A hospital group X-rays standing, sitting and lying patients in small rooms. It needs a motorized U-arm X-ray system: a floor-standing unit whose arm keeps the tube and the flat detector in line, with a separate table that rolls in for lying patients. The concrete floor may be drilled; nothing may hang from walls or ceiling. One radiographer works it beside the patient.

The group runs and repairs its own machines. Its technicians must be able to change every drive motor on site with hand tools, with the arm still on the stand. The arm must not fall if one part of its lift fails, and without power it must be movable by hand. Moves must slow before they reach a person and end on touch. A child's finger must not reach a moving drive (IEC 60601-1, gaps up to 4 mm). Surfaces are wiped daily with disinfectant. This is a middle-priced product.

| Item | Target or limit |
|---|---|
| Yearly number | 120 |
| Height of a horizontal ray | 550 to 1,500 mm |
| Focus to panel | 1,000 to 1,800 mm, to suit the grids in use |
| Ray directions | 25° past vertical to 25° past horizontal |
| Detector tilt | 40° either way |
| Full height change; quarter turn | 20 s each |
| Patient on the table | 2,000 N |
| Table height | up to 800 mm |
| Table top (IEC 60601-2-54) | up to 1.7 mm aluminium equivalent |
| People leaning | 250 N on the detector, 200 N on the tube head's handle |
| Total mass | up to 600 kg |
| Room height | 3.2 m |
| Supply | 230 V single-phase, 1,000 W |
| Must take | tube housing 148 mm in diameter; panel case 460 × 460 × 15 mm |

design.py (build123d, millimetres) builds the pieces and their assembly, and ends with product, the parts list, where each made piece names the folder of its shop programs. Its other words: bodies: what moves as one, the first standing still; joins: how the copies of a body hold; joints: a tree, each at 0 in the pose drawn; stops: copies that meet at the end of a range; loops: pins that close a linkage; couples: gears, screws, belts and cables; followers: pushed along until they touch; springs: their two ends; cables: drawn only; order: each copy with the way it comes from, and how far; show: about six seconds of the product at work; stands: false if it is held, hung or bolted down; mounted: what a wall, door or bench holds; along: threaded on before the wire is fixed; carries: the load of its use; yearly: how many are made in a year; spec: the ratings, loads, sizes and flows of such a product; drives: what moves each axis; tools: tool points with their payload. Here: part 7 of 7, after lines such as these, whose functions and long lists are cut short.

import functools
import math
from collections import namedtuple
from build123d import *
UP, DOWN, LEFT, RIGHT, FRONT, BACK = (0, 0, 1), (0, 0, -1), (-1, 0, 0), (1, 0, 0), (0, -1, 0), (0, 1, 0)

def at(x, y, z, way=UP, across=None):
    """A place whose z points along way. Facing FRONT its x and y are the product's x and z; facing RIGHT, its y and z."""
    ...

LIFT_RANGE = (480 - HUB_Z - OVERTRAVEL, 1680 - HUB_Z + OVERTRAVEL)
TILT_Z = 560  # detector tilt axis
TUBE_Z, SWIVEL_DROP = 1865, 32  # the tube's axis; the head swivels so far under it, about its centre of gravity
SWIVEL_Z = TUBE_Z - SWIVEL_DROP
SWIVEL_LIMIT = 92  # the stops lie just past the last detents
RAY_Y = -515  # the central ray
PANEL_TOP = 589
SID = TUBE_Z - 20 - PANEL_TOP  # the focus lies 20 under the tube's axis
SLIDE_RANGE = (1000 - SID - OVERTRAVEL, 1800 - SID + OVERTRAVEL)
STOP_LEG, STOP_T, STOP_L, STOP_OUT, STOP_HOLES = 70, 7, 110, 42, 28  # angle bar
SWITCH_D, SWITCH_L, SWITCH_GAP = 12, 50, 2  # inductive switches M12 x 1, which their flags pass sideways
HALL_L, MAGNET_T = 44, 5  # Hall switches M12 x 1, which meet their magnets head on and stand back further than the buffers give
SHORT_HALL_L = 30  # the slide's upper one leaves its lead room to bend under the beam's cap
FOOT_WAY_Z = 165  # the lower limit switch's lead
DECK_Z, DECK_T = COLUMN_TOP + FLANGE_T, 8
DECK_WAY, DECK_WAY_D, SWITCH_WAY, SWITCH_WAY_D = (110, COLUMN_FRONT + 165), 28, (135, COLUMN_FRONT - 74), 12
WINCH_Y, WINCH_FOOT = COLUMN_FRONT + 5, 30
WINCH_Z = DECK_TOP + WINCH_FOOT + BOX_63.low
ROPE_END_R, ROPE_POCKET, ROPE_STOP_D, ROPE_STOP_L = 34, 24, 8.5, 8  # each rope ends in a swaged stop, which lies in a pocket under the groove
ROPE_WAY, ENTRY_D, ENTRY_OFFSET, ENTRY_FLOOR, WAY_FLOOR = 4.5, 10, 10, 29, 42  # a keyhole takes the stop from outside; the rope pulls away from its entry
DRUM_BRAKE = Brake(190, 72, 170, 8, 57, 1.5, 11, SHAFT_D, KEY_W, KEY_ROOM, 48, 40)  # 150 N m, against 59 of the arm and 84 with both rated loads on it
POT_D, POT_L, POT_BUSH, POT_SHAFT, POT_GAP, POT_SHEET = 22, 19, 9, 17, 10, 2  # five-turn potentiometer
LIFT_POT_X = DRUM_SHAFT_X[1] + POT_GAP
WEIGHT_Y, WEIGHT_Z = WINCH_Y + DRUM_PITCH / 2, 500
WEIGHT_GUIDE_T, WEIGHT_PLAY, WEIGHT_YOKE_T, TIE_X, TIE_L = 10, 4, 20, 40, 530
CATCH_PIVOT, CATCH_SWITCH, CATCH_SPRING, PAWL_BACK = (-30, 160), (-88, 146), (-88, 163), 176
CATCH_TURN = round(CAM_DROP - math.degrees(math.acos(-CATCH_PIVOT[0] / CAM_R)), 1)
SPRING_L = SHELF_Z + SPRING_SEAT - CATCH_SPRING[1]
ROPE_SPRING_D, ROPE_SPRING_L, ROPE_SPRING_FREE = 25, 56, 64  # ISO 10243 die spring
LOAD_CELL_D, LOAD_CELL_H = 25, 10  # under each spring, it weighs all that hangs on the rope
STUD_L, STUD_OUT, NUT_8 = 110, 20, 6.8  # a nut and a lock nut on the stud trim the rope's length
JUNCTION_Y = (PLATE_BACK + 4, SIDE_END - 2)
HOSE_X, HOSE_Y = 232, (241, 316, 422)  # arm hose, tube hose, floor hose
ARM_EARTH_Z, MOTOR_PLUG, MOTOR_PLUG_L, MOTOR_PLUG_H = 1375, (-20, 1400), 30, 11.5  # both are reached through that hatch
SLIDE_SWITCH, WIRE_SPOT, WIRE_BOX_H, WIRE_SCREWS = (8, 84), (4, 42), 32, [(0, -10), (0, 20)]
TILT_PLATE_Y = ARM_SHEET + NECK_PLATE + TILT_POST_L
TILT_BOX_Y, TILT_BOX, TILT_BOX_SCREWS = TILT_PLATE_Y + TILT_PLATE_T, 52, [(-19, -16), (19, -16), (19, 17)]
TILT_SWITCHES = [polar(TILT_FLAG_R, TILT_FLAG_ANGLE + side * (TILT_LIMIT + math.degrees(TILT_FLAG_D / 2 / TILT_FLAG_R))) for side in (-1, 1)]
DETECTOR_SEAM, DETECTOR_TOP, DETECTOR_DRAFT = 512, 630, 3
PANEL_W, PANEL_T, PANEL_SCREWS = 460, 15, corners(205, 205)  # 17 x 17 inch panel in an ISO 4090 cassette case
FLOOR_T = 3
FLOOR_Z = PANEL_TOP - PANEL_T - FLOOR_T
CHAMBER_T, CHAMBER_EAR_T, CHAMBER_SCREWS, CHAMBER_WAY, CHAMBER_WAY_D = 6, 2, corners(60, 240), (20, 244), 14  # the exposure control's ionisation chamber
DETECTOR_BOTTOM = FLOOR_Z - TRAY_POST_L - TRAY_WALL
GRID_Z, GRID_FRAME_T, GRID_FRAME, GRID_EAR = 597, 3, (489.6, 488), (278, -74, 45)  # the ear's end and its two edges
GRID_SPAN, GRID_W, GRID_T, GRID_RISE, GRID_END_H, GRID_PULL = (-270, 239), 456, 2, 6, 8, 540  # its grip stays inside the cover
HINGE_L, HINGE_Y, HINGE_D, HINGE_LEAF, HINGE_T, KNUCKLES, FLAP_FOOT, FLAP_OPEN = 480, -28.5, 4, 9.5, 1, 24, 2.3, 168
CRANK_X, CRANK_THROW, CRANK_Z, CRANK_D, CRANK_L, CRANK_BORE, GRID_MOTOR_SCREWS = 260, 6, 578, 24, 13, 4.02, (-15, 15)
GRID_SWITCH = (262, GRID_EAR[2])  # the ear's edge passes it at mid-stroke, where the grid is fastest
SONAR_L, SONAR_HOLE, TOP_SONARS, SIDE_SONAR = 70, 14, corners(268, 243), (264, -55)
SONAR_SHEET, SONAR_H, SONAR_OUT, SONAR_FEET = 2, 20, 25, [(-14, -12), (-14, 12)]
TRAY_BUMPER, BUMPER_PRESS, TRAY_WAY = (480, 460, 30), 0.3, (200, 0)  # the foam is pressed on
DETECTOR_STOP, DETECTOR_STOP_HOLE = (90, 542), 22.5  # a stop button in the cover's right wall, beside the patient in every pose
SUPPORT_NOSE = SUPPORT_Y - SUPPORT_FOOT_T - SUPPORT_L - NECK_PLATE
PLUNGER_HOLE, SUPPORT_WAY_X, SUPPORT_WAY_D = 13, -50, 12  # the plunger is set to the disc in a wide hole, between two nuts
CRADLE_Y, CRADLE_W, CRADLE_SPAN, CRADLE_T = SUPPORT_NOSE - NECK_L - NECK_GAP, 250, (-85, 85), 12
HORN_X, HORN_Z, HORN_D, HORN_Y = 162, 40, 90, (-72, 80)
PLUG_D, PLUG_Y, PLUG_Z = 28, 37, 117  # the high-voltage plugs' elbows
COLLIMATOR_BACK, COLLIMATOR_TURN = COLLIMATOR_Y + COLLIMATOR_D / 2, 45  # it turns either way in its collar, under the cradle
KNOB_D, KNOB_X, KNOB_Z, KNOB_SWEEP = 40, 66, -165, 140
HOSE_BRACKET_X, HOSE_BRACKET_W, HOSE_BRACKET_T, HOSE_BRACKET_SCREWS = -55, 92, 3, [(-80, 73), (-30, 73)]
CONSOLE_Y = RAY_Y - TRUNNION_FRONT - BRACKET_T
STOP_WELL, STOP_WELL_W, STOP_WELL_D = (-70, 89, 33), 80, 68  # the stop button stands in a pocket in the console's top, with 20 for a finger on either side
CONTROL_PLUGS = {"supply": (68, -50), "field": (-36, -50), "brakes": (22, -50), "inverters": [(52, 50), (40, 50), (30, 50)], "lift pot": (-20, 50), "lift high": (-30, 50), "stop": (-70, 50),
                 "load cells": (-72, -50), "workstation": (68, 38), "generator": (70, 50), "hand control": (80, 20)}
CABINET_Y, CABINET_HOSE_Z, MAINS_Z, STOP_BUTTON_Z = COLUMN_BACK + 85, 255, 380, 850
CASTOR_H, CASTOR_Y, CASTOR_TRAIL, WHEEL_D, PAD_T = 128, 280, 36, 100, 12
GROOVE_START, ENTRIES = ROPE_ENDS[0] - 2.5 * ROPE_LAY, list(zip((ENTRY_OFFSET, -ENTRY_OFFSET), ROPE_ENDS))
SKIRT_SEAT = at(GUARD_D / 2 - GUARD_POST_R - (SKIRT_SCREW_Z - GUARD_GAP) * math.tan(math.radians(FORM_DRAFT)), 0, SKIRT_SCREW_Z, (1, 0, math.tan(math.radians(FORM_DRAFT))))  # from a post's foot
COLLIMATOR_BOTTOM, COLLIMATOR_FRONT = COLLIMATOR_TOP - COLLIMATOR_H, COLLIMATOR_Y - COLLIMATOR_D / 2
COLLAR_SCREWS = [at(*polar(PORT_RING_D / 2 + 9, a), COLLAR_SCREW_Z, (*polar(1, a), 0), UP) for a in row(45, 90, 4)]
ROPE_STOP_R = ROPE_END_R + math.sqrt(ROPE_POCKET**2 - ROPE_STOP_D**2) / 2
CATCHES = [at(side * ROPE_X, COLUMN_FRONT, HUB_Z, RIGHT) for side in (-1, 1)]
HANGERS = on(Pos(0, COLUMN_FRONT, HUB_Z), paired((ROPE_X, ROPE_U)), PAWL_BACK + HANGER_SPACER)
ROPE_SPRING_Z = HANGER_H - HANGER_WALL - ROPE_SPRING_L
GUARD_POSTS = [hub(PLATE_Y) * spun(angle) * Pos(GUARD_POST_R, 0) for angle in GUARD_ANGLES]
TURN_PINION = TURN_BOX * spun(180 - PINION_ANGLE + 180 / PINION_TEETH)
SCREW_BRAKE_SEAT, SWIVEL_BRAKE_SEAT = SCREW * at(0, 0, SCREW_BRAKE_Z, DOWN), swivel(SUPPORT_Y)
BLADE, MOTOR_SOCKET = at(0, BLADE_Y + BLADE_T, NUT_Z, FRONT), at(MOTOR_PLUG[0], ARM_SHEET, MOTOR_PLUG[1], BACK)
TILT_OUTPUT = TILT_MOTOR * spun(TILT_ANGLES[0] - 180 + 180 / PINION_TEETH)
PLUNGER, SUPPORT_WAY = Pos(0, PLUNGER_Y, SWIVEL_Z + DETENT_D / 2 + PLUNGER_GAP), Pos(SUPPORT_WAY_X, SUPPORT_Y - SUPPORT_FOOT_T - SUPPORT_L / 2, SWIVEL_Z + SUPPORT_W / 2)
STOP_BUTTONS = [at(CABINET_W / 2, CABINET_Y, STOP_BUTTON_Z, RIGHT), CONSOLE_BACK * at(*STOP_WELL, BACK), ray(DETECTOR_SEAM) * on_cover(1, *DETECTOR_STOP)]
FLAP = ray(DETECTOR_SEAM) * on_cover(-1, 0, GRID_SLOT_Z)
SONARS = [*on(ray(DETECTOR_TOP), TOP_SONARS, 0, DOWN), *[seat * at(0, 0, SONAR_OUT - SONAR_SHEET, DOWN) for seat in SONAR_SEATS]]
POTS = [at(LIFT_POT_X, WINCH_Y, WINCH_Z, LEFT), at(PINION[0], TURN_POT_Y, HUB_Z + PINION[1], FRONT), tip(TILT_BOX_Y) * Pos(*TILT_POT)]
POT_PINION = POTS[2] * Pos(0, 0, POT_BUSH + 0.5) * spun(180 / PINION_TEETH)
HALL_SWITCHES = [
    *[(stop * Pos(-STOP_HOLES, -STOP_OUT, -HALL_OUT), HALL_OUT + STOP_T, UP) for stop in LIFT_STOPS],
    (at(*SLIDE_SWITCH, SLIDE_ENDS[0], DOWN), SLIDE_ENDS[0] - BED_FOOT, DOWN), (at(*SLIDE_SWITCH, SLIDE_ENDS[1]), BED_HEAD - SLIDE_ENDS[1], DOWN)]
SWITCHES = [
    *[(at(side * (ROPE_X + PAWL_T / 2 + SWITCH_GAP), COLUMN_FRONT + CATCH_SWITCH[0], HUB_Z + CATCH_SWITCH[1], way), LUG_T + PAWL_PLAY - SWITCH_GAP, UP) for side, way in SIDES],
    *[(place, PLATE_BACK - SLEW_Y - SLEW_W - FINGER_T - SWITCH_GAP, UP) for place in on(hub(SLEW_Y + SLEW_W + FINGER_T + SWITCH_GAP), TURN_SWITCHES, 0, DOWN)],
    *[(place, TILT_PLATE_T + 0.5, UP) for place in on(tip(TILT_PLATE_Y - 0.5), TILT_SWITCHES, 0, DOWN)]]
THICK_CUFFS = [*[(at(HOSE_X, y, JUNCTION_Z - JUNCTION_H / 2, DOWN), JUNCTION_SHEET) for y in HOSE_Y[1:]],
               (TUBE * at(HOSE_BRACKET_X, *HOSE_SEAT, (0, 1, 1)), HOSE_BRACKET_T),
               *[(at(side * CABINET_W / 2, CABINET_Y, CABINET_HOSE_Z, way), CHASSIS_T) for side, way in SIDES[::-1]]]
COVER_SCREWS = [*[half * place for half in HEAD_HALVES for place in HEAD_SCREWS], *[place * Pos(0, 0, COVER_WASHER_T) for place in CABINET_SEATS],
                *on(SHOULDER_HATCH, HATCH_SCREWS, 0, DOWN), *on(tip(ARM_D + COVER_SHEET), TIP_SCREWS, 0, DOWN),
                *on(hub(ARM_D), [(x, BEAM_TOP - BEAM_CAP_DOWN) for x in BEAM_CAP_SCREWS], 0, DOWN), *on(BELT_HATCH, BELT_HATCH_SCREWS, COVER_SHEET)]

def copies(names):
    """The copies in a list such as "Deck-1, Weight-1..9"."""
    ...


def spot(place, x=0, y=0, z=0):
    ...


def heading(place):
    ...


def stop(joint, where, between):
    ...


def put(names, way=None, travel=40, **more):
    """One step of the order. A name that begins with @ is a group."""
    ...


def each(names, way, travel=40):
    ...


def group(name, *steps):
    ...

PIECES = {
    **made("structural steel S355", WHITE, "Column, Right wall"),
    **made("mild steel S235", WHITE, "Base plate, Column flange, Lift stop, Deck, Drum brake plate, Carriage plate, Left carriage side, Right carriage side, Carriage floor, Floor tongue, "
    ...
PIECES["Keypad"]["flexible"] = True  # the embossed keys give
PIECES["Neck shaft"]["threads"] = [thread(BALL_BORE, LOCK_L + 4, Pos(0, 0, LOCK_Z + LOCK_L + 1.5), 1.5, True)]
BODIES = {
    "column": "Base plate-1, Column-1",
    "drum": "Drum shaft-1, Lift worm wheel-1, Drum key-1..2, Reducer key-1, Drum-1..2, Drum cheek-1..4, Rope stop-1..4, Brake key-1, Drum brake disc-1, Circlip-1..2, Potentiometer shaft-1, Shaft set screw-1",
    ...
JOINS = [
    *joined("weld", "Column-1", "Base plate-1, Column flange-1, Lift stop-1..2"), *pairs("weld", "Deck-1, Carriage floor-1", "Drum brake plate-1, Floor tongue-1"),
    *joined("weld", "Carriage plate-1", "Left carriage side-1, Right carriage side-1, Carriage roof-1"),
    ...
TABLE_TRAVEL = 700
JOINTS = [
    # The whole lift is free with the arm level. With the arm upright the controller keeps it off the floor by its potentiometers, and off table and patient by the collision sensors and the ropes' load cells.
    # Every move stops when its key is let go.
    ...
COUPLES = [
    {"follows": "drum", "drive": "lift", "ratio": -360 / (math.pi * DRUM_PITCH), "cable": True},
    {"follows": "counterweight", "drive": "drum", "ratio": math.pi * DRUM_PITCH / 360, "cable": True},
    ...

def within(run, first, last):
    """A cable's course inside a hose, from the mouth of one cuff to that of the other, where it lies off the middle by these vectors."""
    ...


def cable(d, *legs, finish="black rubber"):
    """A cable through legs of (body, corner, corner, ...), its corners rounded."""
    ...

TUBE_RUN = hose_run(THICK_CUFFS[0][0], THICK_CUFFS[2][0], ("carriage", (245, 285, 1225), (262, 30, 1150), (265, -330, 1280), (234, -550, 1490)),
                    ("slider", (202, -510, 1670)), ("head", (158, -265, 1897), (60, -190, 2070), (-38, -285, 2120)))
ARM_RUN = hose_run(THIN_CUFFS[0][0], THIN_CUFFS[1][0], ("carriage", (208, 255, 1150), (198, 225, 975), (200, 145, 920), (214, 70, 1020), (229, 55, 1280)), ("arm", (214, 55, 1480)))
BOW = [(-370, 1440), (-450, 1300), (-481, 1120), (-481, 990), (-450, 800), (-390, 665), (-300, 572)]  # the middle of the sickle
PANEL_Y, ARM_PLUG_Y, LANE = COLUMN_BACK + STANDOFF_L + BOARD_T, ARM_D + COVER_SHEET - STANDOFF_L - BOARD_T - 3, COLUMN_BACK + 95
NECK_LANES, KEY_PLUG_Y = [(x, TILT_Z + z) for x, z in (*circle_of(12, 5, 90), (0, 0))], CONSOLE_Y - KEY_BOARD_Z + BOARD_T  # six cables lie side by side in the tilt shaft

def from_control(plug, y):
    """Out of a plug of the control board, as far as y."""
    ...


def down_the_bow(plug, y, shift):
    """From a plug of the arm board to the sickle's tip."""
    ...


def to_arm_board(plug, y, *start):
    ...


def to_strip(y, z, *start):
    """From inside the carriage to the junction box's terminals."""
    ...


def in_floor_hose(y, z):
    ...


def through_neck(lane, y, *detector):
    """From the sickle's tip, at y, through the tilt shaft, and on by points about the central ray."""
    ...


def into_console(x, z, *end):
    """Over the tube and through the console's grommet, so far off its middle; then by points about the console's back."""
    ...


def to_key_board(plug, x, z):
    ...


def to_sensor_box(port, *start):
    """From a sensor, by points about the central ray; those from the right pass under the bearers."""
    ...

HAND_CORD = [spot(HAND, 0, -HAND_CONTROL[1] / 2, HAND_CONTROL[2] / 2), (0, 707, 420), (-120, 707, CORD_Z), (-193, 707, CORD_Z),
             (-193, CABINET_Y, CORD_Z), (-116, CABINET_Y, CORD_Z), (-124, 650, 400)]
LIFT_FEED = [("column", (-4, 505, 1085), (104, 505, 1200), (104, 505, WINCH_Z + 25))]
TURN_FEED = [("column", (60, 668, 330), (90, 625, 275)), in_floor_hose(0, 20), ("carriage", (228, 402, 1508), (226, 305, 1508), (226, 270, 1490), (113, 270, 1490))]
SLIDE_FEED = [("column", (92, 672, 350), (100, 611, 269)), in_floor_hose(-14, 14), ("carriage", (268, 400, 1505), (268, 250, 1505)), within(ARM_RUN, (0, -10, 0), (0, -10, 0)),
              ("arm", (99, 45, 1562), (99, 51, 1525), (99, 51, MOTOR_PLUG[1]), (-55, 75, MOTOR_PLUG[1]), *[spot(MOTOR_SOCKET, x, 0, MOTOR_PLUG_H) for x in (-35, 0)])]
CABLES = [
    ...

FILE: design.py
    # the safety relay: its supply and signal, the cabinet's button, the way on to the console's, and the contactors' coils and mirror contacts
    cable(4, ("column", *from_control(CONTROL_PLUGS["stop"], 575), (105, 575, 830), (105, 575, 794.5))), cable(4, ("column", (98, 615, 845), (82, 615, 845), (105, 600, 815), (105, 600, 794.5))),
    cable(4, ("column", (98, LANE, 845), (82, LANE, 845), (82, 655, 700), (50, 655, 380), (50, 552, 380), (50, 552, 358))),
    *[cable(4, ("column", (105, y, 695.5), (105, y, 670), (x, 610, 520), (x, 610, 487.3))) for x, y in ((51, 590), (105, 602))],
    # lift motor, drum brake, potentiometer and limit switches
    cable(9, ("column", (-65, 580, 1039), (-65, 580, 1085), (-4, 580, 1085)), *LIFT_FEED),
    cable(4, ("column", *from_control(CONTROL_PLUGS["brakes"], 620), (42, 620, 880), (42, 620, 1092), (0, 590, 1092), (0, 525, 1092), (111, 514, 1170), (111, 514, 2222), (-175, 540, 2222),
              (-175, WINCH_Y + DRUM_BRAKE.d / 2 + 25, WINCH_Z), (-175, WINCH_Y + DRUM_BRAKE.d / 2, WINCH_Z))),
    cable(4, ("column", *from_control(CONTROL_PLUGS["lift pot"], 570), (42, 565, 880), (42, 565, 1088), (6, 565, 1088), (6, 520, 1088), (117, 508, 1160), (117, 508, 2235), (175, 400, 2260), (175, WINCH_Y, WINCH_Z), (LIFT_POT_X + POT_L, WINCH_Y, WINCH_Z))),
    cable(4, ("column", *from_control(CONTROL_PLUGS["lift high"], 575), (42, 575, 880), (42, 575, 1080), (6, 575, 1080), (6, 515, 1080), (116, 500, 1160), (116, 500, 2225), (122, 400, 2225), (122, 300, 2225),
              (*SWITCH_WAY, 2225), (*SWITCH_WAY, 2150), (30, 250, 2130), (-STOP_HOLES, 298, 1990), spot(HALL_SWITCHES[1][0], z=HALL_L))),
    cable(4, ("column", spot(HALL_SWITCHES[0][0], z=HALL_L), (STOP_HOLES, 298, FOOT_WAY_Z), (STOP_HOLES, 400, FOOT_WAY_Z), (0, 490, 215), (0, 570, 215), (30, 552, 300), (30, 552, 332))),
    cable(6, ("column", *from_control(CONTROL_PLUGS["field"], 610), (18, 610, 520), (18, 610, 385), (18, 552, 385), (18, 552, 358))),
    cable(3, ("column", *from_control(CONTROL_PLUGS["load cells"], 618), (18, 618, 520), (12, 618, 385), (12, 552, 385), (12, 552, 358))),
    # the hand control's cord, whose stop cores leave its sheath in the cabinet; its coils are left undrawn
    cable(6, ("column", *HAND_CORD, (-124, 650, 740), *from_control(CONTROL_PLUGS["hand control"], 650)[::-1])),
    {**cable(6, ("column", *HAND_CORD, (-124, 650, 660), (105, 630, 660), (105, 630, 710.4))), "d": 3},
    # the workstation's and the generator's control cables
    *[cable(5, ("column", (-175, CABINET_Y + y, CABINET_HOSE_Z + 17), (-116, CABINET_Y + y, CABINET_HOSE_Z + 17), (-128, lane, 330), (-128, lane, 760), *from_control(CONTROL_PLUGS[plug], lane)[::-1]))
      for plug, y, lane in (("workstation", -8, 590), ("generator", 8, 600))],
    # through the floor hose: rotation motor, slide motor, and 24 V with bus, stop circuit and the carriage's sensors
    cable(8, ("column", (20, 590, 921), (20, 590, 890), (20, 660, 860)), *TURN_FEED),
    cable(8, ("column", (105, 590, 921), (105, 590, 892), (92, 672, 892)), *SLIDE_FEED),
    cable(8, ("arm", spot(MOTOR_SOCKET, 2 * MOTOR_PLUG_L, 0, MOTOR_PLUG_H), (102, 14, MOTOR_PLUG[1]), (102, 14, 1680), (40, 21.5, 1680), (-34.5, 21.5, 1680))),
    cable(3, ("arm", (-34.5, 21.5, 1660), (20, 21.5, 1660), (20, 11, 1620), (20, 11, 1490), spot(SCREW_BRAKE_SEAT, -22, 31, 15))),
    cable(9, ("column", (70, 552, 332), (70, 552, 290), (90, 639, 269)), in_floor_hose(14, 14), ("carriage", (218, 408, 1465), (200, 414, 1500), (200, 414, 1527))),
    # high voltage, the anode's stator, Ethernet and the exposure control, from the generator's cuff
    *[cable(16, ("column", (-175, CABINET_Y + y, CABINET_HOSE_Z - 8)), in_floor_hose(y, -8), ("carriage", (HOSE_X - 1.4 * y, HOSE_Y[2] + 8, 1490), (HOSE_X - 1.4 * y, HOSE_Y[1] - 8, 1490)),
            within(TUBE_RUN, (-y, -8, 0), (-y, 0, 0)), ("head", (HOSE_BRACKET_X - y, RAY_Y + PLUG_Y, TUBE_Z + PLUG_Z), (math.copysign(HORN_X - PLUG_D / 2, -y), RAY_Y + PLUG_Y, TUBE_Z + PLUG_Z)), finish="#d5d8dc plastic")
      for y in (-11, 11)],
    cable(7, ("column", (-175, CABINET_Y, CABINET_HOSE_Z - 22)), in_floor_hose(0, -22), ("carriage", (236, HOSE_Y[2] + 22, 1522), (236, HOSE_Y[1] - 22, 1522)),
          within(TUBE_RUN, (0, -22, 0), (0, 14, -14)), ("head", (HOSE_BRACKET_X, RAY_Y + 55, TUBE_Z + 105), (HOSE_BRACKET_X, RAY_Y + 35, TUBE_Z + 65))),
    cable(6, ("column", (-175, CABINET_Y, CABINET_HOSE_Z + 6)), in_floor_hose(0, 6), ("carriage", (228, 416, 1538), (228, 251, 1538)), within(ARM_RUN, (0, 10, 0), (0, 10, 0)),
          ("arm", (101, 65, 1562), (107, 59, 1525), (107, 59, 1430), (-170, 55, 1435), *[(u, 55, z) for u, z in BOW], (-220, 70, 580), (-120, 95, 580)),
          *through_neck(0, 95, (0, 145, TILT_Z - 15), (0, 145, FLOOR_Z + FLOOR_T))),
    cable(5, ("column", (-175, CABINET_Y - 22, CABINET_HOSE_Z + 3)), in_floor_hose(-22, 3), ("carriage", (262, 419, 1530), (262, 243, 1530)), within(ARM_RUN, (4, 0, 0), (0, 0, -4)),
          ("arm", (102, 55, 1558), (107, 51, 1525), (107, 51, 1425), (-170, 48, 1428), *[(u, 48, z) for u, z in BOW], (-220, 70, 590), (-120, 95, 590)),
          *through_neck(4, 99, (50, 200, TILT_Z - 5), (65, CHAMBER_WAY[1], TILT_Z - 20), (*CHAMBER_WAY, TILT_Z - 20),
                        *[(x, y, PANEL_TOP + CHAMBER_T / 2) for x, y in (CHAMBER_WAY, (-10, CHAMBER_WAY[1]), (-24, PANEL_W / 2))])),
    # the carriage's sensors
    cable(4, to_strip(262, 1480, (POTS[1].position.X, 325, 1434), (POTS[1].position.X, 325, 1560), (-140, 215, 1560), (-140, 207, 1625), (100, 207, 1625), (150, 262, 1560), (150, 262, 1480))),
    cable(4, to_strip(256, 1490, spot(SWITCHES[0][0], z=SWITCH_L), (-168, 252, 1656), (-168, 207, 1632), (100, 207, 1632), (140, 256, 1570), (140, 256, 1490))),
    cable(4, to_strip(278, 1480, spot(SWITCHES[1][0], z=SWITCH_L), (168, 252, 1656), (145, 278, 1600), (145, 278, 1480))),
    cable(4, to_strip(284, 1490, *[spot(SWITCHES[2][0], z=SWITCH_L + z) for z in (0, 20)], (-105, 250, 1625), (-80, 207, 1618), (100, 207, 1618), (135, 284, 1570), (135, 284, 1490))),
    cable(4, to_strip(270, 1476, *[spot(SWITCHES[3][0], z=SWITCH_L + z) for z in (0, 18)], (135, 270, 1476))),
    *[cable(3, (f"{name} stud", *[spot(hanger, side * x, 0, ROPE_SPRING_Z - LOAD_CELL_H / 2) for x in (LOAD_CELL_D / 2, 57)]), to_strip(y, 1501, (side * 142, 236, 1735), *run))
      for name, side, hanger, y, run in zip(("left", "right"), (-1, 1), HANGERS, (266, 274),
                                            ([(-142, 236, 1660), (-142, 207, 1639), (100, 207, 1639), (128, 266, 1570), (128, 266, 1501)], [(142, 236, 1620), (122, 274, 1570), (122, 274, 1501)]))],
    # on to the head: 24 V with the bus, the stop circuit and the lamp; from the key board to the display, the swivel brake and the head's collision sensors
    cable(7, ("carriage", (200, 350, 1527), (200, 350, 1500), (238, 334, 1455)), within(TUBE_RUN, (6, 18, 0), (0, -14, 14)), ("head", (HOSE_BRACKET_X, RAY_Y + 30, TUBE_Z + 135)), to_key_board(0, 0, -4)),
    cable(4, ("carriage", (200, 380, 1527), (200, 380, 1505), (253, 320, 1450)), within(TUBE_RUN, (21, 4, 0), (12, -11, 11)), ("head", (-43, RAY_Y + 35, TUBE_Z + 140)),
          into_console(-4.6, 2.2, (-40, 55, STOP_WELL[2]), (STOP_WELL[0] + 9.8, 55, STOP_WELL[2]))),
    cable(5, ("carriage", (200, 334, 1527), (200, 334, 1500), (224, 334, 1455)), within(TUBE_RUN, (-8, 18, 0), (10, 12, -12)),
          ("head", (-45, RAY_Y + 60, TUBE_Z + 105), (-45, RAY_Y + 88, TUBE_Z + 50), (-45, RAY_Y + 88, TUBE_Z - 100)),
          ("collimator", (-45, RAY_Y + 185, TUBE_Z - 100), *[(-45, RAY_Y + y, TUBE_Z + KNOB_Z) for y in (185, COLLIMATOR_BACK)])),
    cable(3, ("head", (50, KEY_PLUG_Y, TUBE_Z + 68), (50, CONSOLE_Y - 42, TUBE_Z + 68), (50, CONSOLE_Y - 42, TUBE_Z + 92), (50, CONSOLE_Y - 66, TUBE_Z + 92), (50, CONSOLE_Y - 66, TUBE_Z + 71))),
    cable(3, ("slider", spot(SUPPORT_WAY, 0, 3, -40), spot(SUPPORT_WAY, z=-20), spot(SUPPORT_WAY, z=25), (SUPPORT_WAY_X, SUPPORT_NOSE - 25, SWIVEL_Z + 105), (-25, SUPPORT_NOSE - 45, SWIVEL_Z + 55)),
          ("head", (10, CRADLE_Y + 110, SWIVEL_Z + 95), (20, CRADLE_Y + 20, SWIVEL_Z + 55), (20, CRADLE_Y + 12, TUBE_Z + 100)), to_key_board(2, 0, 5)),
    cable(4, ("collimator", *[spot(SONARS[7], z=SONAR_L + z) for z in (0, 30)], (30, RAY_Y + 230, TUBE_Z - 165)),
          ("head", (62, RAY_Y + 220, TUBE_Z - 95), (62, CRADLE_Y + 8, TUBE_Z - 85), (62, CRADLE_Y + 8, TUBE_Z + 100)), to_key_board(3, 4.6, 2.2)),
    cable(4, ("head", *[spot(SONARS[6], z=SONAR_L + z) for z in (0, 22)], (53, CRADLE_Y + SONAR_H, TUBE_Z + 100)), to_key_board(4, 6, -3)),
    # 24 V, the bus and the stop circuit on to the arm; the arm's sensors, the tilt drive and the detector
    cable(8, ("carriage", (200, 236, 1527), (200, 236, 1500), (222, 241, 1465)), within(ARM_RUN, (-10, 0, 0), (0, 0, 10)), to_arm_board("hose", 55, (99, 55, 1572), (99, 60, 1525), (99, 60, 1452))),
    cable(4, to_arm_board("slide low", 68, spot(HALL_SWITCHES[2][0], z=HALL_L), (*SLIDE_SWITCH, 1460), (-100, 68, 1460))),
    cable(4, to_arm_board("slide high", 42, *[spot(HALL_SWITCHES[3][0], x, 0, SHORT_HALL_L + z) for x, z in ((0, 0), (0, 15), (-48, 15))],
                          (-40, 20, 2400), (-40, 20, 1800), (-10, 20, 1760), (28, 20, 1640), (28, 10, 1600), (28, 10, 1460), (0, 42, 1460), (-100, 42, 1460))),
    cable(3, to_arm_board("draw wire", 36, (12, 23, 1574), (34, 11, 1567), (34, 11, 1452), (10, 36, 1452), (-100, 36, 1452))),
    cable(6, (*down_the_bow("tilt motor", 68, -8), (-240, 69.5, 540), (-201.5, 69.5, 540))),
    cable(4, (*down_the_bow("tilt pot", 68, 8), (-220, 80, 574), (-81, 80, 574), (-81, 80, TILT_Z), (-81, TILT_BOX_Y + POT_L, TILT_Z))),
    *[cable(4, (*down_the_bow(plug, 42, shift), (-220, 85, z), (-120, 102, z), (u, 102, TILT_Z + v), (u, TILT_PLATE_Y - 0.5 + SWITCH_L, TILT_Z + v)))
      for plug, shift, z, (u, v) in zip(("tilt left", "tilt right"), (-8, 8), (574, 586), TILT_SWITCHES)],
    cable(5, (*down_the_bow("panel", 55, 14), (-220, 62, 588), (-120, 88, 586)), *through_neck(1, 88, (-20, 165, TILT_Z - 15), (-20, 165, FLOOR_Z + FLOOR_T))),
    cable(4, (*down_the_bow("grid motor", 55, -14), (-220, 60, 574), (-120, 82, 578)), *through_neck(2, 82, (90, 95, 502), (190, 0, 502), (215, 0, 520), (CRANK_X - 14, 0, 520))),
    cable(4, ("carriage", (200, 244, 1527), (200, 250, 1500), (223, 251, 1465)), within(ARM_RUN, (-9, 10, 0), (0, 10, 9)),
          ("arm", (95, 65, 1571), (95, 55.5, 1525), (95, 55.5, 1440), (-170, 64, 1442), *[(u + 7, 62, z) for u, z in BOW], (-220, 88, 568), (-120, 90, 572)),
          *through_neck(5, 92, (100, 130, 502), (185, 105, 502), (215, DETECTOR_STOP[0], 538)), ("detector", spot(STOP_BUTTONS[2], z=-47))),
    cable(5, (*down_the_bow("sensors", 62, 0), (-220, 76, 584), (-120, 77, 584)), *through_neck(3, 77), to_sensor_box(30, (-90, 160, 502), (-185, 150, 502))),
    *[cable(3, to_sensor_box(port, *start)) for port, start in (
        *[(port, [(x, y, DETECTOR_TOP - SONAR_L), (x, y, 526), *run]) for (x, y), port, run in zip(TOP_SONARS, (-40, -20, 40, 20), (
            [(-250, 20, 526)], [(200, -180, 502), (-180, 30, 502)], [], [(200, 200, 502), (-185, 135, 502)]))],
        (-30, [*[(SONAR_L + x - SIDE_SONAR[0] - SONAR_OUT, SIDE_SONAR[1], FLOOR_Z - SONAR_H) for x in (0, 25)], (-210, 50, 526)]),
        (-10, [*[(SIDE_SONAR[0] + SONAR_OUT - SONAR_L - x, SIDE_SONAR[1], FLOOR_Z - SONAR_H) for x in (0, 25)], (180, -55, 502), (-180, 70, 502)]),
        (0, [(*TRAY_WAY, DETECTOR_BOTTOM), (*TRAY_WAY, 504), (-180, 100, 504)]),
        (10, [(*GRID_SWITCH, GRID_Z - 1 - SWITCH_L), (*GRID_SWITCH, 520), (200, 55, 502), (-180, 118, 502)]))],
    # the brake cores of the three motor cables, which leave their sheaths in the cabinet for the control board's plug
    *[{**cable(sheath, ("column", *from_control(CONTROL_PLUGS["brakes"], y), *run), *feed), "d": 3} for sheath, y, run, feed in (
        (9, 628, [(42, 628, 860), (42, 628, 1085), (-4, 590, 1085)], LIFT_FEED), (8, 640, [(35, 663, 660)], TURN_FEED), (8, 650, [(92, 672, 600)], SLIDE_FEED))]]


def neck_steps(k, *more):
    return group(f"neck {k}", put(f"Neck shaft-{k}"), put(f"Bearing inner ring-{2 * k - 1}, Bearing outer ring-{2 * k - 1}", BACK, 280), put(f"Bearing spacer-{k}", BACK, 280), put(f"Neck-{k}", BACK, 300),
                 put(f"Bearing inner ring-{2 * k}, Bearing outer ring-{2 * k}", BACK, 70), put(f"Neck key-{k}", RIGHT, 50), *more)


def hanger_steps(k, side):
    def sideways(rise):
        return [[0, 0, rise], [50 * side, 0, 0]]
    return [*each(f"Hanger spacer-{k}, Rope hanger-{k}", UP), put(f"Hanger screw-{k}", path=sideways(52)), put(f"Rope spring-{k}", (side, 0, 0)), put(f"Rope stud-{k}", UP, STUD_L + 10),
            put(f"Load cell-{k}", path=sideways(-STUD_OUT - LOAD_CELL_H - 1)), put(f"Rope nut-{2 * k - 1}", path=sideways(-21)), put(f"Rope nut-{2 * k}", path=sideways(-14))]


def sonar_steps(k, bracket):
    way = heading(SONARS[k + 3])
    return group(f"sonar {k}", put(bracket), put(f"Collision sensor-{k + 4}", [-value for value in way], 80),
                 put(f"Sensor nut-{2 * k + 3}", way, 50), put(f"Sensor nut-{2 * k + 4}", [-value for value in way]))


def keyhole_steps():
    """Each rope's stop goes in at its keyhole's entry, along the slot, and out against the pocket's wall."""
    sink = ROPE_STOP_R - ROPE_STOP_L - ENTRY_FLOOR - 0.2
    return [put(f"Rope stop-{k}", path=[[0, round(sink, 1), 0], [0, 0, side * y], [0, -27, 0], [0, 0, 150]])
            for k, (side, y) in enumerate([(side, y) for side in (-1, 1) for y, z in ENTRIES], 1)]


def leg_steps(k):
    first, second = 2 * k - 1, 2 * k
    return group(f"leg {k}", put(f"Leg cheek-{first}"), put(f"Leg arch-{k}, Leg nose-{first}..{second}", RIGHT, 50), put(f"Leg cheek-{second}", RIGHT), put(f"Leg seat-{k}", UP),
                 put(f"Table foot-{k}", DOWN), put(f"Castor pad-{k}, Castor pad-{k + 2}", DOWN))


def earth_steps(k, way, travel=40):
    return each(f"Earth washer-{k}, Earth lug-{k}, Earth screw-{k}", way, travel)


def cuff_steps(size, k, place):
    return [put(f"{size} cuff-{k}", heading(place), 30), put(f"{size} cuff nut-{k}", [-value for value in heading(place)], 14)]


ORDER = [
    put("Base plate-1"), put("Column-1", UP), put("Column flange-1", UP), put("Lift stop-1..2", FRONT), put("Large grommet-1, Small grommet-1", BACK), put("Small grommet-2", FRONT),
    put("Buffer-1, Hall switch-1", UP, 60), put("Switch nut-7", DOWN), put("Buffer-2, Hall switch-2", DOWN, 60), put("Switch nut-8", UP),
    *each("Rail bed-1, Lift rail-1", LEFT), put("Lift rail screw-1..28", LEFT), *each("Rail bed-2, Lift rail-2", RIGHT), put("Lift rail screw-29..56", RIGHT),
    put("Lift block-1, Lift block-3", UP, 620), put("Lift block-2, Lift block-4", UP, 330),
    group("counterweight", put("Weight guide-1"), *each("Weight-1..9, Weight guide-2, Weight yoke-1", UP), put("Tie rod-1..2", UP, TIE_L), put("Tie washer-1..2", DOWN),
          put("Tie nut-1..2", DOWN), put("Tie nut-3..4, Rope nut-5..6", UP), put("Rope end-1..2", UP)),
    group("deck", put("Deck-1"), put("Drum brake plate-1", UP)),
    put("@counterweight", UP, DECK_Z - WEIGHT_Z + 30), put("@deck", UP), put("Deck screw-1..4, Deck grommet-1, Switch grommet-1", UP), put("Cap post-1..4", UP), put("Post screw-1..4", DOWN),
    group("drum shaft", put("Drum shaft-1"), put("Reducer key-1", BACK)),
    group("winch", put("Lift reducer-1, Lift worm wheel-1, Lift motor-1, Lift stator-1, Lift rotor-1, Lift brake-1, Lift brake lever-1"), put("@drum shaft", RIGHT, 240), put("Drum cheek-1", LEFT, 110), put("Drum cheek-3", RIGHT, 80),
          put("Drum key-1..2", BACK, 15), put("Drum-1", LEFT, 110), *each("Drum cheek-2, Circlip-1", LEFT, 60), put("Drum-2", RIGHT, 80), *each("Drum cheek-4, Circlip-2", RIGHT, 25), put("Brake key-1", BACK, 15)),
    put("@winch", UP, 300), put("Winch screw-1..4", UP, 45), put("Drum brake-1, Drum brake disc-1, Drum brake lever-1", LEFT, 80), put("Drum brake screw-1..3", LEFT, 90), *keyhole_steps(),
    group("lift pot", put("Lift pot bracket-1"), put("Potentiometer-1, Potentiometer shaft-1", RIGHT), put("Pot nut-1", LEFT)),
    put("@lift pot", RIGHT, 80), put("Pot bracket screw-1..2", UP), put("Shaft set screw-1", BACK, 20),
    group("carriage", put("Carriage plate-1"), put("Left carriage side-1, Right carriage side-1", BACK), put("Carriage roof-1", UP),
          put("Catch lug-1..4", path=[[0, 0, -10], [0, 230, 0]]), put("Catch spring-1..2", DOWN), put("Catch pawl-1..2", DOWN, 60), *[put(f"Catch pin-{k}", path=[[x, 0, 0], [0, 200, 0]]) for k, x in ((1, -50), (2, 50))],
          put("Catch clip-1..2", BACK), *hanger_steps(1, -1), *hanger_steps(2, 1),
          put("Limit switch-1", LEFT, 20), put("Limit switch-2", RIGHT, 20), put("Switch nut-1", LEFT, 48), put("Switch nut-2", RIGHT, 48),
          put("Turn stop-1..2, Limit switch-3..4", FRONT, 60), put("Switch nut-3..4", BACK, 34), put("Lift magnet-2", UP), put("Junction grommet-1", RIGHT),
          put("Guard post-1..6", FRONT), put("Guard screw-1..6", BACK)),
    group("screw", put("Ball screw-1, Ball nut-1"), put("Nut block-1", UP, 640), put("Ball nut screw-1..4, Draw wire end-1, Slide magnet-1", DOWN), put("Slide magnet-2", UP),
          put("Bumper-1", DOWN, 120), put("Fixed support-1, Fixed support ring-1", DOWN, 110), put("Screw lock nut-1", DOWN, 80),
          put("Bumper-2", UP), put("Floating support-1, Floating support ring-1", UP)),
    group("slide drive", put("Slide bed-1"), put("@screw", FRONT, 120), put("Support washer-1..4", UP), put("Fixed support screw-1..4, Floating support screw-1..4", UP),
          put("Slide motor-1, Slide stator-1, Slide rotor-1, Slide brake-1", UP, 50), put("Motor washer-1..4", DOWN), put("Slide motor screw-1..4", DOWN),
          put("Draw wire sensor-1", UP), put("Draw wire screw-1..2", DOWN), put("Hall switch-3", DOWN, 60), put("Short Hall switch-1", UP, 60), put("Switch nut-9", UP, 50), put("Switch nut-10", DOWN, 50),
          put("Motor pulley-1, Screw pulley-1", DOWN, 70), put("Pulley set screw-1..2", FRONT), put("Belt-1", in_place="wound"),
          put("Brake spacer-1..2", DOWN, 60), put("Screw brake plate-1", DOWN), put("Brake post screw-1..2", DOWN, 60), put("Screw brake-1, Screw brake disc-1", DOWN), put("Screw brake screw-1..3", DOWN)),
    neck_steps(1), group("tilt gear", put("Tilt gear-1"), put("Tilt stop-1", BACK)),
    group("tilt plate", put("Tilt motor plate-1"), put("Potentiometer-3, Potentiometer shaft-3", BACK), put("Pot pinion-1", FRONT),
          put("Pot set screw-1", heading(POT_PINION * at(0, 0, 0, LEFT))), put("Limit switch-5..6", BACK), put("Switch nut-5..6", BACK, 50)),
    group("tilt motor", put("Tilt motor-1, Tilt motor shaft-1"), put("Tilt pinion-1", FRONT), put("Pinion set screw-1", heading(TILT_OUTPUT * at(0, 0, 0, LEFT)))),
    group("arm board", put("Shoulder hatch-1"), put("Standoff-1..4", FRONT), put("Arm board-1", FRONT), put("Board screw-1..4", FRONT)),
    group("turn pot", put("Turn pot bracket-1"), put("Potentiometer-2, Potentiometer shaft-2", BACK), put("Pot nut-2", FRONT)),
    group("pinion", put("Pinion shaft-1"), put("Reducer key-2", heading(TURN_PINION * at(0, 0, 0, RIGHT)))),
    group("turn drive", put("Turn reducer-1, Turn worm wheel-1, Turn first reducer-1, Turn worm-1, Turn motor-1, Turn stator-1, Turn rotor-1, Turn brake-1"),
          put("@pinion", FRONT, 120), put("Circlip-3", BACK, 20), put("@turn pot", BACK), put("Pot bracket screw-3..4", BACK),
          put("Shaft set screw-2", heading(TURN_PINION * at(0, 0, 0, RIGHT)), 14)),
    group("rear cheek", put("Rear cheek-1"), put("Cover nut-7..13", FRONT)), group("beam cap", put("Beam cap-1"), put("Cover nut-14..15", FRONT, 20)),
    group("right wall", put("Right wall-1"), put("Cover nut-16..19", UP)), group("link", put("Drive link-1"), put("Link blade-1", BACK)),

    group("arm", put("Front cheek-1"), put("Rail ladder-1, Tip plate-1", BACK), put("Spine-1", BACK), *each("Left wall-1, Outer rim-1, Tip rim-1, Inner rim-1", BACK, 120),
          put("@right wall", BACK, 120), *each("Root rib-1, Bow rib-1", BACK, 120),
          put("@rear cheek", BACK), put("Hub ring-1", BACK), put("Hub plate-1", BACK), put("Rib grommet-1", path=[[-60, 0, 0], [0, 120, 0]]),
          *[put(name, path=[[60, 0, 0], [0, 0, -60]]) for name in copies("Earth washer-3, Earth lug-3, Earth screw-3")], put("Earth nut-1", path=[[-70, 0, 0], [0, 0, 60], [0, 120, 0]]),
          put("Thin cuff-2", RIGHT), put("Thin cuff nut-2", path=[[-20, 0, 0], [0, 0, 1020]]),
          put("Beam rail-1", FRONT), put("Beam rail screw-1..13", FRONT), put("Rail cap-1..13", FRONT), put("Short slide block-1", UP, 760), put("Slide block-1", UP, 680),
          put("Cable tie-1", path=[[-60, 0, 0], [0, 120, 0]]), put("@slide drive", UP, 1070), put("Earth washer-5..10", BACK), put("Bed screw-1..6", BACK), put("@beam cap", UP), put("Beam plug-3", UP), put("Cover screw-20..21", BACK),
          put("Slider-1", FRONT), put("Slider screw-1..6", FRONT), put("@link", RIGHT, 60), put("Blade screw-1..2", BACK, 80), put("Beam plug-1..2", BACK), put("Link washer-1..4", RIGHT), put("Link screw-1..4", RIGHT),
          put("Motor socket-1, Motor plug-1", path=[[0, 30, 0], [0, 0, -90]]), put("Belt hatch-1", DOWN), put("Cover screw-22..25", DOWN),
          put("Tilt dowel-1..2", BACK, 120), put("@neck 1", FRONT, 60), put("Neck screw-1..6", BACK, 130), put("@tilt gear", BACK, 120), put("Neck lock nut-1", BACK, 90), put("Motor plate spacer-1..2", BACK, 110),
          put("@tilt plate", BACK, 100), put("Motor plate screw-1..2", BACK, 120), put("@tilt motor", BACK, 100), put("Tilt motor washer-1..3", BACK), put("Tilt motor screw-1..3", BACK, 90),
          put("Tip hatch-1", BACK), put("@arm board", BACK), put("Cover screw-13..19", BACK),
          put("Ring gear-1", BACK, 90), put("Slew inner ring-1, Slew outer ring-1", BACK, 60), put("Outer ring screw-1..10", BACK, 90),
          put("Stop finger-1", BACK), put("Finger screw-1..2", BACK, 90), put("Hub sleeve-1", BACK), put("@carriage", BACK), put("Inner ring screw-1..12", BACK, 310),
          put("@turn drive", BACK, 340), put("Turn reducer screw-1..4", BACK, 110), put("Side lip-1..2", BACK, 160), put("Wiper lip-1", UP),
          put("Gear guard-1", UP, 1050), put("Gear guard-2", DOWN, 230), *[put(f"Skirt screw-{k}", heading(post * SKIRT_SEAT), 30) for k, post in enumerate(GUARD_POSTS, 1)], put("Eye bolt-1..2", UP)),
    put("@arm", FRONT, 300), put("Block shim-1..4", BACK, 110), put("Lift block screw-1..8", LEFT), put("Lift block screw-9..16", RIGHT),
    group("carriage floor", put("Carriage floor-1"), put("Floor tongue-1", UP)), put("@carriage floor", DOWN, 80), put("Earth washer-11..14, Lift magnet-1, Wiper lip-2", DOWN), put("Floor screw-1..4", DOWN),
    group("junction box", put("Junction box-1"), put("Junction end-1..2", LEFT, 120), put("Lid nut-1..4", LEFT, 120)),
    put("Terminal strip-2", RIGHT), put("Strip screw-1..2", RIGHT), *earth_steps(2, RIGHT), put("@junction box", RIGHT), put("Junction screw-1..4", RIGHT),
    put("Thin cuff-1, Thick cuff-1..2", DOWN),
    *[put(name, path=[[0, 0, 60], [0, sum(JUNCTION_Y) / 2 - y, 0], [120, 0, 0]]) for name, y in zip(copies("Thin cuff nut-1, Thick cuff nut-1..2"), HOSE_Y)],
    put("Junction lid-1", RIGHT), put("Lid screw-1..4", RIGHT),
    neck_steps(2, put("Brake stub-1", BACK, 60), put("Cross pin-1", UP, 60), put("Stub key-1", RIGHT, 50)), group("detent disc", put("Detent disc-1"), put("Stop pin-1", FRONT)),
    group("tube support", put("Support box-1"), put("Support foot-1", BACK), put("Support nose-1", FRONT), put("Stop pin-2..3", FRONT), put("@neck 2", FRONT, 110),
          put("Neck screw-7..12", BACK, 130), put("@detent disc", BACK, 110), put("Neck lock nut-2", BACK, 90),
          put("Plunger nut-1", path=[[0, 40, 0], [0, 0, -40], [0, 80, 0]]), put("Plunger body-1, Plunger-1", UP), put("Plunger nut-2, Support grommet-1", UP)),
    put("Swivel brake-1, Swivel brake disc-1", FRONT), put("Swivel brake screw-1..3", FRONT, 70), put("@tube support", FRONT, 70), put("Support screw-1..4", FRONT),
    *[sonar_steps(k, bracket) for k, bracket in enumerate(copies("Sonar bracket-1..3, Leaning bracket-1"), 1)],
    group("cradle", put("Cradle-1"), *earth_steps(4, FRONT), put("Trunnion saddle-1..2", FRONT), put("Saddle screw-1..4", BACK), put("Hose bracket-1", BACK), put("Hose bracket screw-1..2", BACK),
          *cuff_steps("Thick", 3, THICK_CUFFS[2][0]), put("@sonar 3", BACK), put("Sensor screw-5..6", BACK)),
    put("@cradle", FRONT), put("Cradle screw-1..4", FRONT),
    group("tube", put("Tube housing-1, Tube insert-1, Anode-1, Cathode-1, Anode stator-1"), put("Tube end cap-1", LEFT), put("End cap screw-1..2", LEFT),
          put("Tube end cap-2", RIGHT), put("End cap screw-3..4", RIGHT), put("Port ring-1", DOWN), put("Port screw-1..4", DOWN)),
    put("@tube", FRONT, 200), put("Trunnion cap-1..2", FRONT, 100), put("Clamp screw-1..4", FRONT),
    put("Collimator collar-1, Collimator-1, Collimator facia-1, Collimator window-1, Shutters-1, Field mirror-1, Field lamp-1, Knob-1..2", DOWN),
    *[put(f"Collimator screw-{k}", path=[[14 * value for value in heading(place)], [0, 0, -14], [math.copysign(220, heading(place)[0]), 0, 0]]) for k, place in enumerate(COLLAR_SCREWS, 1)],
    put("@sonar 4", BACK), put("Sensor screw-7..8", BACK),
    group("handle", put("Console bracket-1"), put("Handle half-1", FRONT), put("Handle half-2", FRONT)), put("@handle", FRONT), put("Console bracket screw-1..4, Console grommet-1", FRONT),
    group("console", put("Console shell-1"), put("Display-1, Screen-1", BACK, 90), put("Keypad-1", FRONT), put("Key board-1", path=[[0, 6, 0], [0, 0, -4], [0, 70, 0]]), put("Key board screw-1..6", BACK, 80),
          put("Stop button body-2, Stop button-2", UP, 60), *[put(name, path=[[0, 0, -15], [0, 60, 0]]) for name in ("Stop button nut-2", "Stop contacts-2")]),
    put("@console", FRONT, 140), put("Console screw-1..2", path=[[0, 20, 0], [0, 0, 120]]), *[put(f"Console screw-{k}", path=[[0, 20, 0], [x, 0, 0]]) for k, x in ((3, -200), (4, 200))],
    group("detector frame", put("Detector yoke-1"), put("Detector bearer-1..2", FRONT), put("Detector floor-1", UP)), put("@detector frame", FRONT), put("Yoke screw-1..4", FRONT),
    group("crank", put("Grid crank-1"), put("Crank pin-1", UP)),
    put("Grid motor-1, Grid motor shaft-1", DOWN), put("Grid motor screw-1..2", UP), put("@crank", UP), put("Shaft set screw-3", LEFT),
    put("@sonar 1", DOWN), put("@sonar 2", DOWN), put("Sensor box-1", DOWN), put("Sensor screw-1..4, Sensor box screw-1..2", DOWN),
    put("Limit switch-7", UP, 80), put("Switch nut-11", DOWN),
    put("Flat panel-1, Chamber spacer-1..4, Floor grommet-1", UP), put("Panel screw-1..4", DOWN), put("Exposure chamber-1", UP), put("Chamber screw-1..4", UP),
    group("grid frame", put("Grid frame-1"), put("Grid rail-1..2, Grid catch-1", UP), put("Grid screw-1..4, Grid catch screw-1..2", UP)), put("@grid frame", UP),
    put("Grid guide-1, Grid guide-3", LEFT), put("Grid guide-2, Grid guide-4", path=[[8, 0, 0], [0, 0, 70]]), put("Grid guide screw-1..8", DOWN), put("Collision sensor-1..4", UP, 80), put("Sensor nut-1..4", DOWN),
    group("detector cover", put("Detector cover-1"), put("Face plate-1", DOWN, 130), put("Cover post-1..4", DOWN, 130)), put("@detector cover", UP, 130),
    put("Stop button body-3, Stop button-3", heading(STOP_BUTTONS[2])),
    *[put(name, path=[[-20 * value for value in heading(STOP_BUTTONS[2])], [0, 0, -80]]) for name in ("Stop button nut-3", "Stop contacts-3")],
    put("Tray post-1..4", DOWN), put("Detector tray-1", DOWN), put("Tray screw-1..4, Tray bumper-1", DOWN), put("Grid-1", LEFT, GRID_PULL),
    put("Flap seal-1", heading(FLAP)), put("Flap hinge-1, Flap hinge leaf-1", heading(FLAP)), put("Grid flap-1", heading(FLAP)),
    group("chassis", put("Cabinet chassis-1"), put("Standoff-5..10", BACK), put("Cover nut-1..6", FRONT, 20), *cuff_steps("Thick", 4, THICK_CUFFS[3][0]), *cuff_steps("Thick", 5, THICK_CUFFS[4][0]),
          put("Mains gland-1, Cord gland-1", LEFT), put("Gland nut-1..2", RIGHT), put("Stop button body-1, Stop button-1", RIGHT), put("Stop button nut-1", LEFT), put("Stop contacts-1", LEFT)),
    put("@chassis", BACK), put("Inverter-1..3, Power supply-1, Circuit breaker-1, Mains filter-1, Contactor-1..2, Safety relay-1, Terminal strip-1, Control board-1", BACK, 170),
    put("Device screw-1..20, Board screw-5..10", BACK, 170), *earth_steps(1, BACK, 170), put("Cabinet cover-1", BACK, 180), put("Cover washer-1..6", BACK), put("Cover screw-7..12", BACK),
    group("hand control", put("Hand control-1, Hand stop-1"), put("Hand magnet-1..2", FRONT)), put("@hand control", BACK),
    put("Front head cover-1, Rear head cover-1", UP, 340), put("Head plug-1", BACK),
    *[put(f"Cover screw-{k}", heading(place)) for k, place in enumerate(COVER_SCREWS[:6], 1)], put("Column cap-1", UP, 50), put("Cap washer-1..4", UP), put("Cap screw-1..4", UP),
    leg_steps(1), leg_steps(2),
    group("table", put("@leg 1"), put("Table tie-1..2", RIGHT), put("@leg 2", RIGHT), put("Tube plug-1..2", FRONT), put("Tube plug-3..4", BACK),
          *[put(f"Castor head-{k}, Castor fork-{k}, Castor wheel-{k}", DOWN) for k in (1, 2, 3, 4)], put("Table rail-1", UP), put("Table end bar-1..2", UP),
          put("Table top-1", BACK, 560), put("Table rail-2", BACK), put("Seat screw-1..8", DOWN), put("Table corner-1, Table corner-3", LEFT), put("Corner screw-1..4", LEFT),
          put("Table corner-2, Table corner-4", RIGHT), put("Corner screw-5..8", RIGHT)),
    put("@table", FRONT, TABLE_TRAVEL)]

product = {
    "name": "Motorized U-arm radiography stand with mobile table",
    "yearly": 120,
    "pieces": PIECES,
    "bodies": {name: copies(names) for name, names in BODIES.items()},
    "joins": JOINS,
    "joints": JOINTS,
    "stops": [stop("lift", LIFT_RANGE[0], "Carriage floor-1, Buffer-1"), stop("lift", LIFT_RANGE[1], "Carriage roof-1, Buffer-2"),
              stop("tube slide", SLIDE_RANGE[0], "Ball nut-1, Bumper-1"), stop("tube slide", SLIDE_RANGE[1], "Ball nut-1, Bumper-2"),
              stop("tube swivel", SWIVEL_LIMIT, "Stop pin-1..2"), stop("tube swivel", -SWIVEL_LIMIT, "Stop pin-1, Stop pin-3"), stop("grid flap", FLAP_OPEN, "Grid flap-1, Flap hinge-1"),
              *[stop(name, end, f"Catch pawl-{k}, {other}") for k, name in ((1, "left pawl"), (2, "right pawl")) for end, other in ((0, "Carriage roof-1"), (CATCH_TURN, "Column-1"))]],
    "loops": [{"between": ["grid", "grid crank"], "type": "slot", "at": [CRANK_X + CRANK_THROW, RAY_Y, GRID_Z + GRID_FRAME_T / 2], "axis": list(UP), "along": list(RIGHT)}],
    "couples": COUPLES,
    "followers": [{"joint": "plunger", "between": ["Plunger-1", "Detent disc-1"], "toward": -1}],
    "springs": [spring for k, side, catch, hanger in zip((1, 2), ("left", "right"), CATCHES, HANGERS) for spring in (
        {"copy": f"Catch spring-{k}", "from": ["carriage", spot(catch, CATCH_SPRING[0], CATCH_SPRING[1] + SPRING_L)], "to": [f"{side} pawl", spot(catch, *CATCH_SPRING)]},
        {"copy": f"Rope spring-{k}", "from": [f"{side} pawl", spot(hanger, z=ROPE_SPRING_Z + ROPE_SPRING_L)], "to": [f"{side} stud", spot(hanger, z=ROPE_SPRING_Z)]})],
    # Lift: 2.58 N m x 100 x 0.45 on a drum of 110. Rotation: 1.27 N m x 1600 x 0.38, derated to its reducer. Slide: 0.88 N m x 2.5 x 0.85 on a lead of 10. Tilt: 12 N m x 5 x 0.9.
    "drives": [{"joint": "lift", "by": ["Lift stator-1", "Lift rotor-1"], "rated": 2100, "peak": 3150, "speed": 79, "brake": True},
               {"joint": "rotation", "by": ["Turn stator-1", "Turn rotor-1"], "rated": 450, "peak": 675, "speed": 5, "brake": True},
               {"joint": "tube slide", "by": ["Slide stator-1", "Slide rotor-1"], "rated": 1000, "peak": 1500, "speed": 87, "brake": True},
               {"joint": "detector tilt", "by": ["Tilt motor-1", "Tilt motor shaft-1"], "rated": 54, "peak": 80, "speed": 5},
               {"joint": "grid crank", "by": ["Grid motor-1", "Grid motor shaft-1"], "rated": 0.25, "peak": 0.6, "speed": 600}],
    "tools": [{"on": "Detector cover-1", "at": [0, RAY_Y, DETECTOR_TOP], "payload_kg": 10}, {"on": "Collimator-1", "at": [0, RAY_Y, TUBE_Z + COLLIMATOR_BOTTOM], "payload_kg": 1}],
    "cables": CABLES,
    "order": ORDER,
    "show": [{"move": {"tube slide": -200, "grid crank": 720, "collimator turn": 30, "left knob": 90, "right knob": -90}, "seconds": 1},
             {"move": {"table": TABLE_TRAVEL, **{f"wheel {k}": round(math.degrees(2 * TABLE_TRAVEL / WHEEL_D)) for k in (1, 2, 3, 4)}}, "seconds": 1},
             {"move": {"rotation": 90, "tube slide": 1800 - SID, "collimator turn": 0}, "seconds": 2}, {"move": {"lift": -620}, "seconds": 1.2},
             {"move": {"detector tilt": 30, "tube swivel": 15, "lift": -250}, "seconds": 1.2}],
    "carries": [{"on": ["Table top-1"], "newtons": 2000}],
    "stands": False, "mounted": ["Base plate-1"],
    "spec": {"grams": 474000, "volts": 230, "watts": 1000,
             "loads": [{"on": "Handle half-1", "newtons": 200, "way": list(DOWN)}, {"on": "Detector cover-1", "newtons": 250, "way": list(DOWN)}]}}
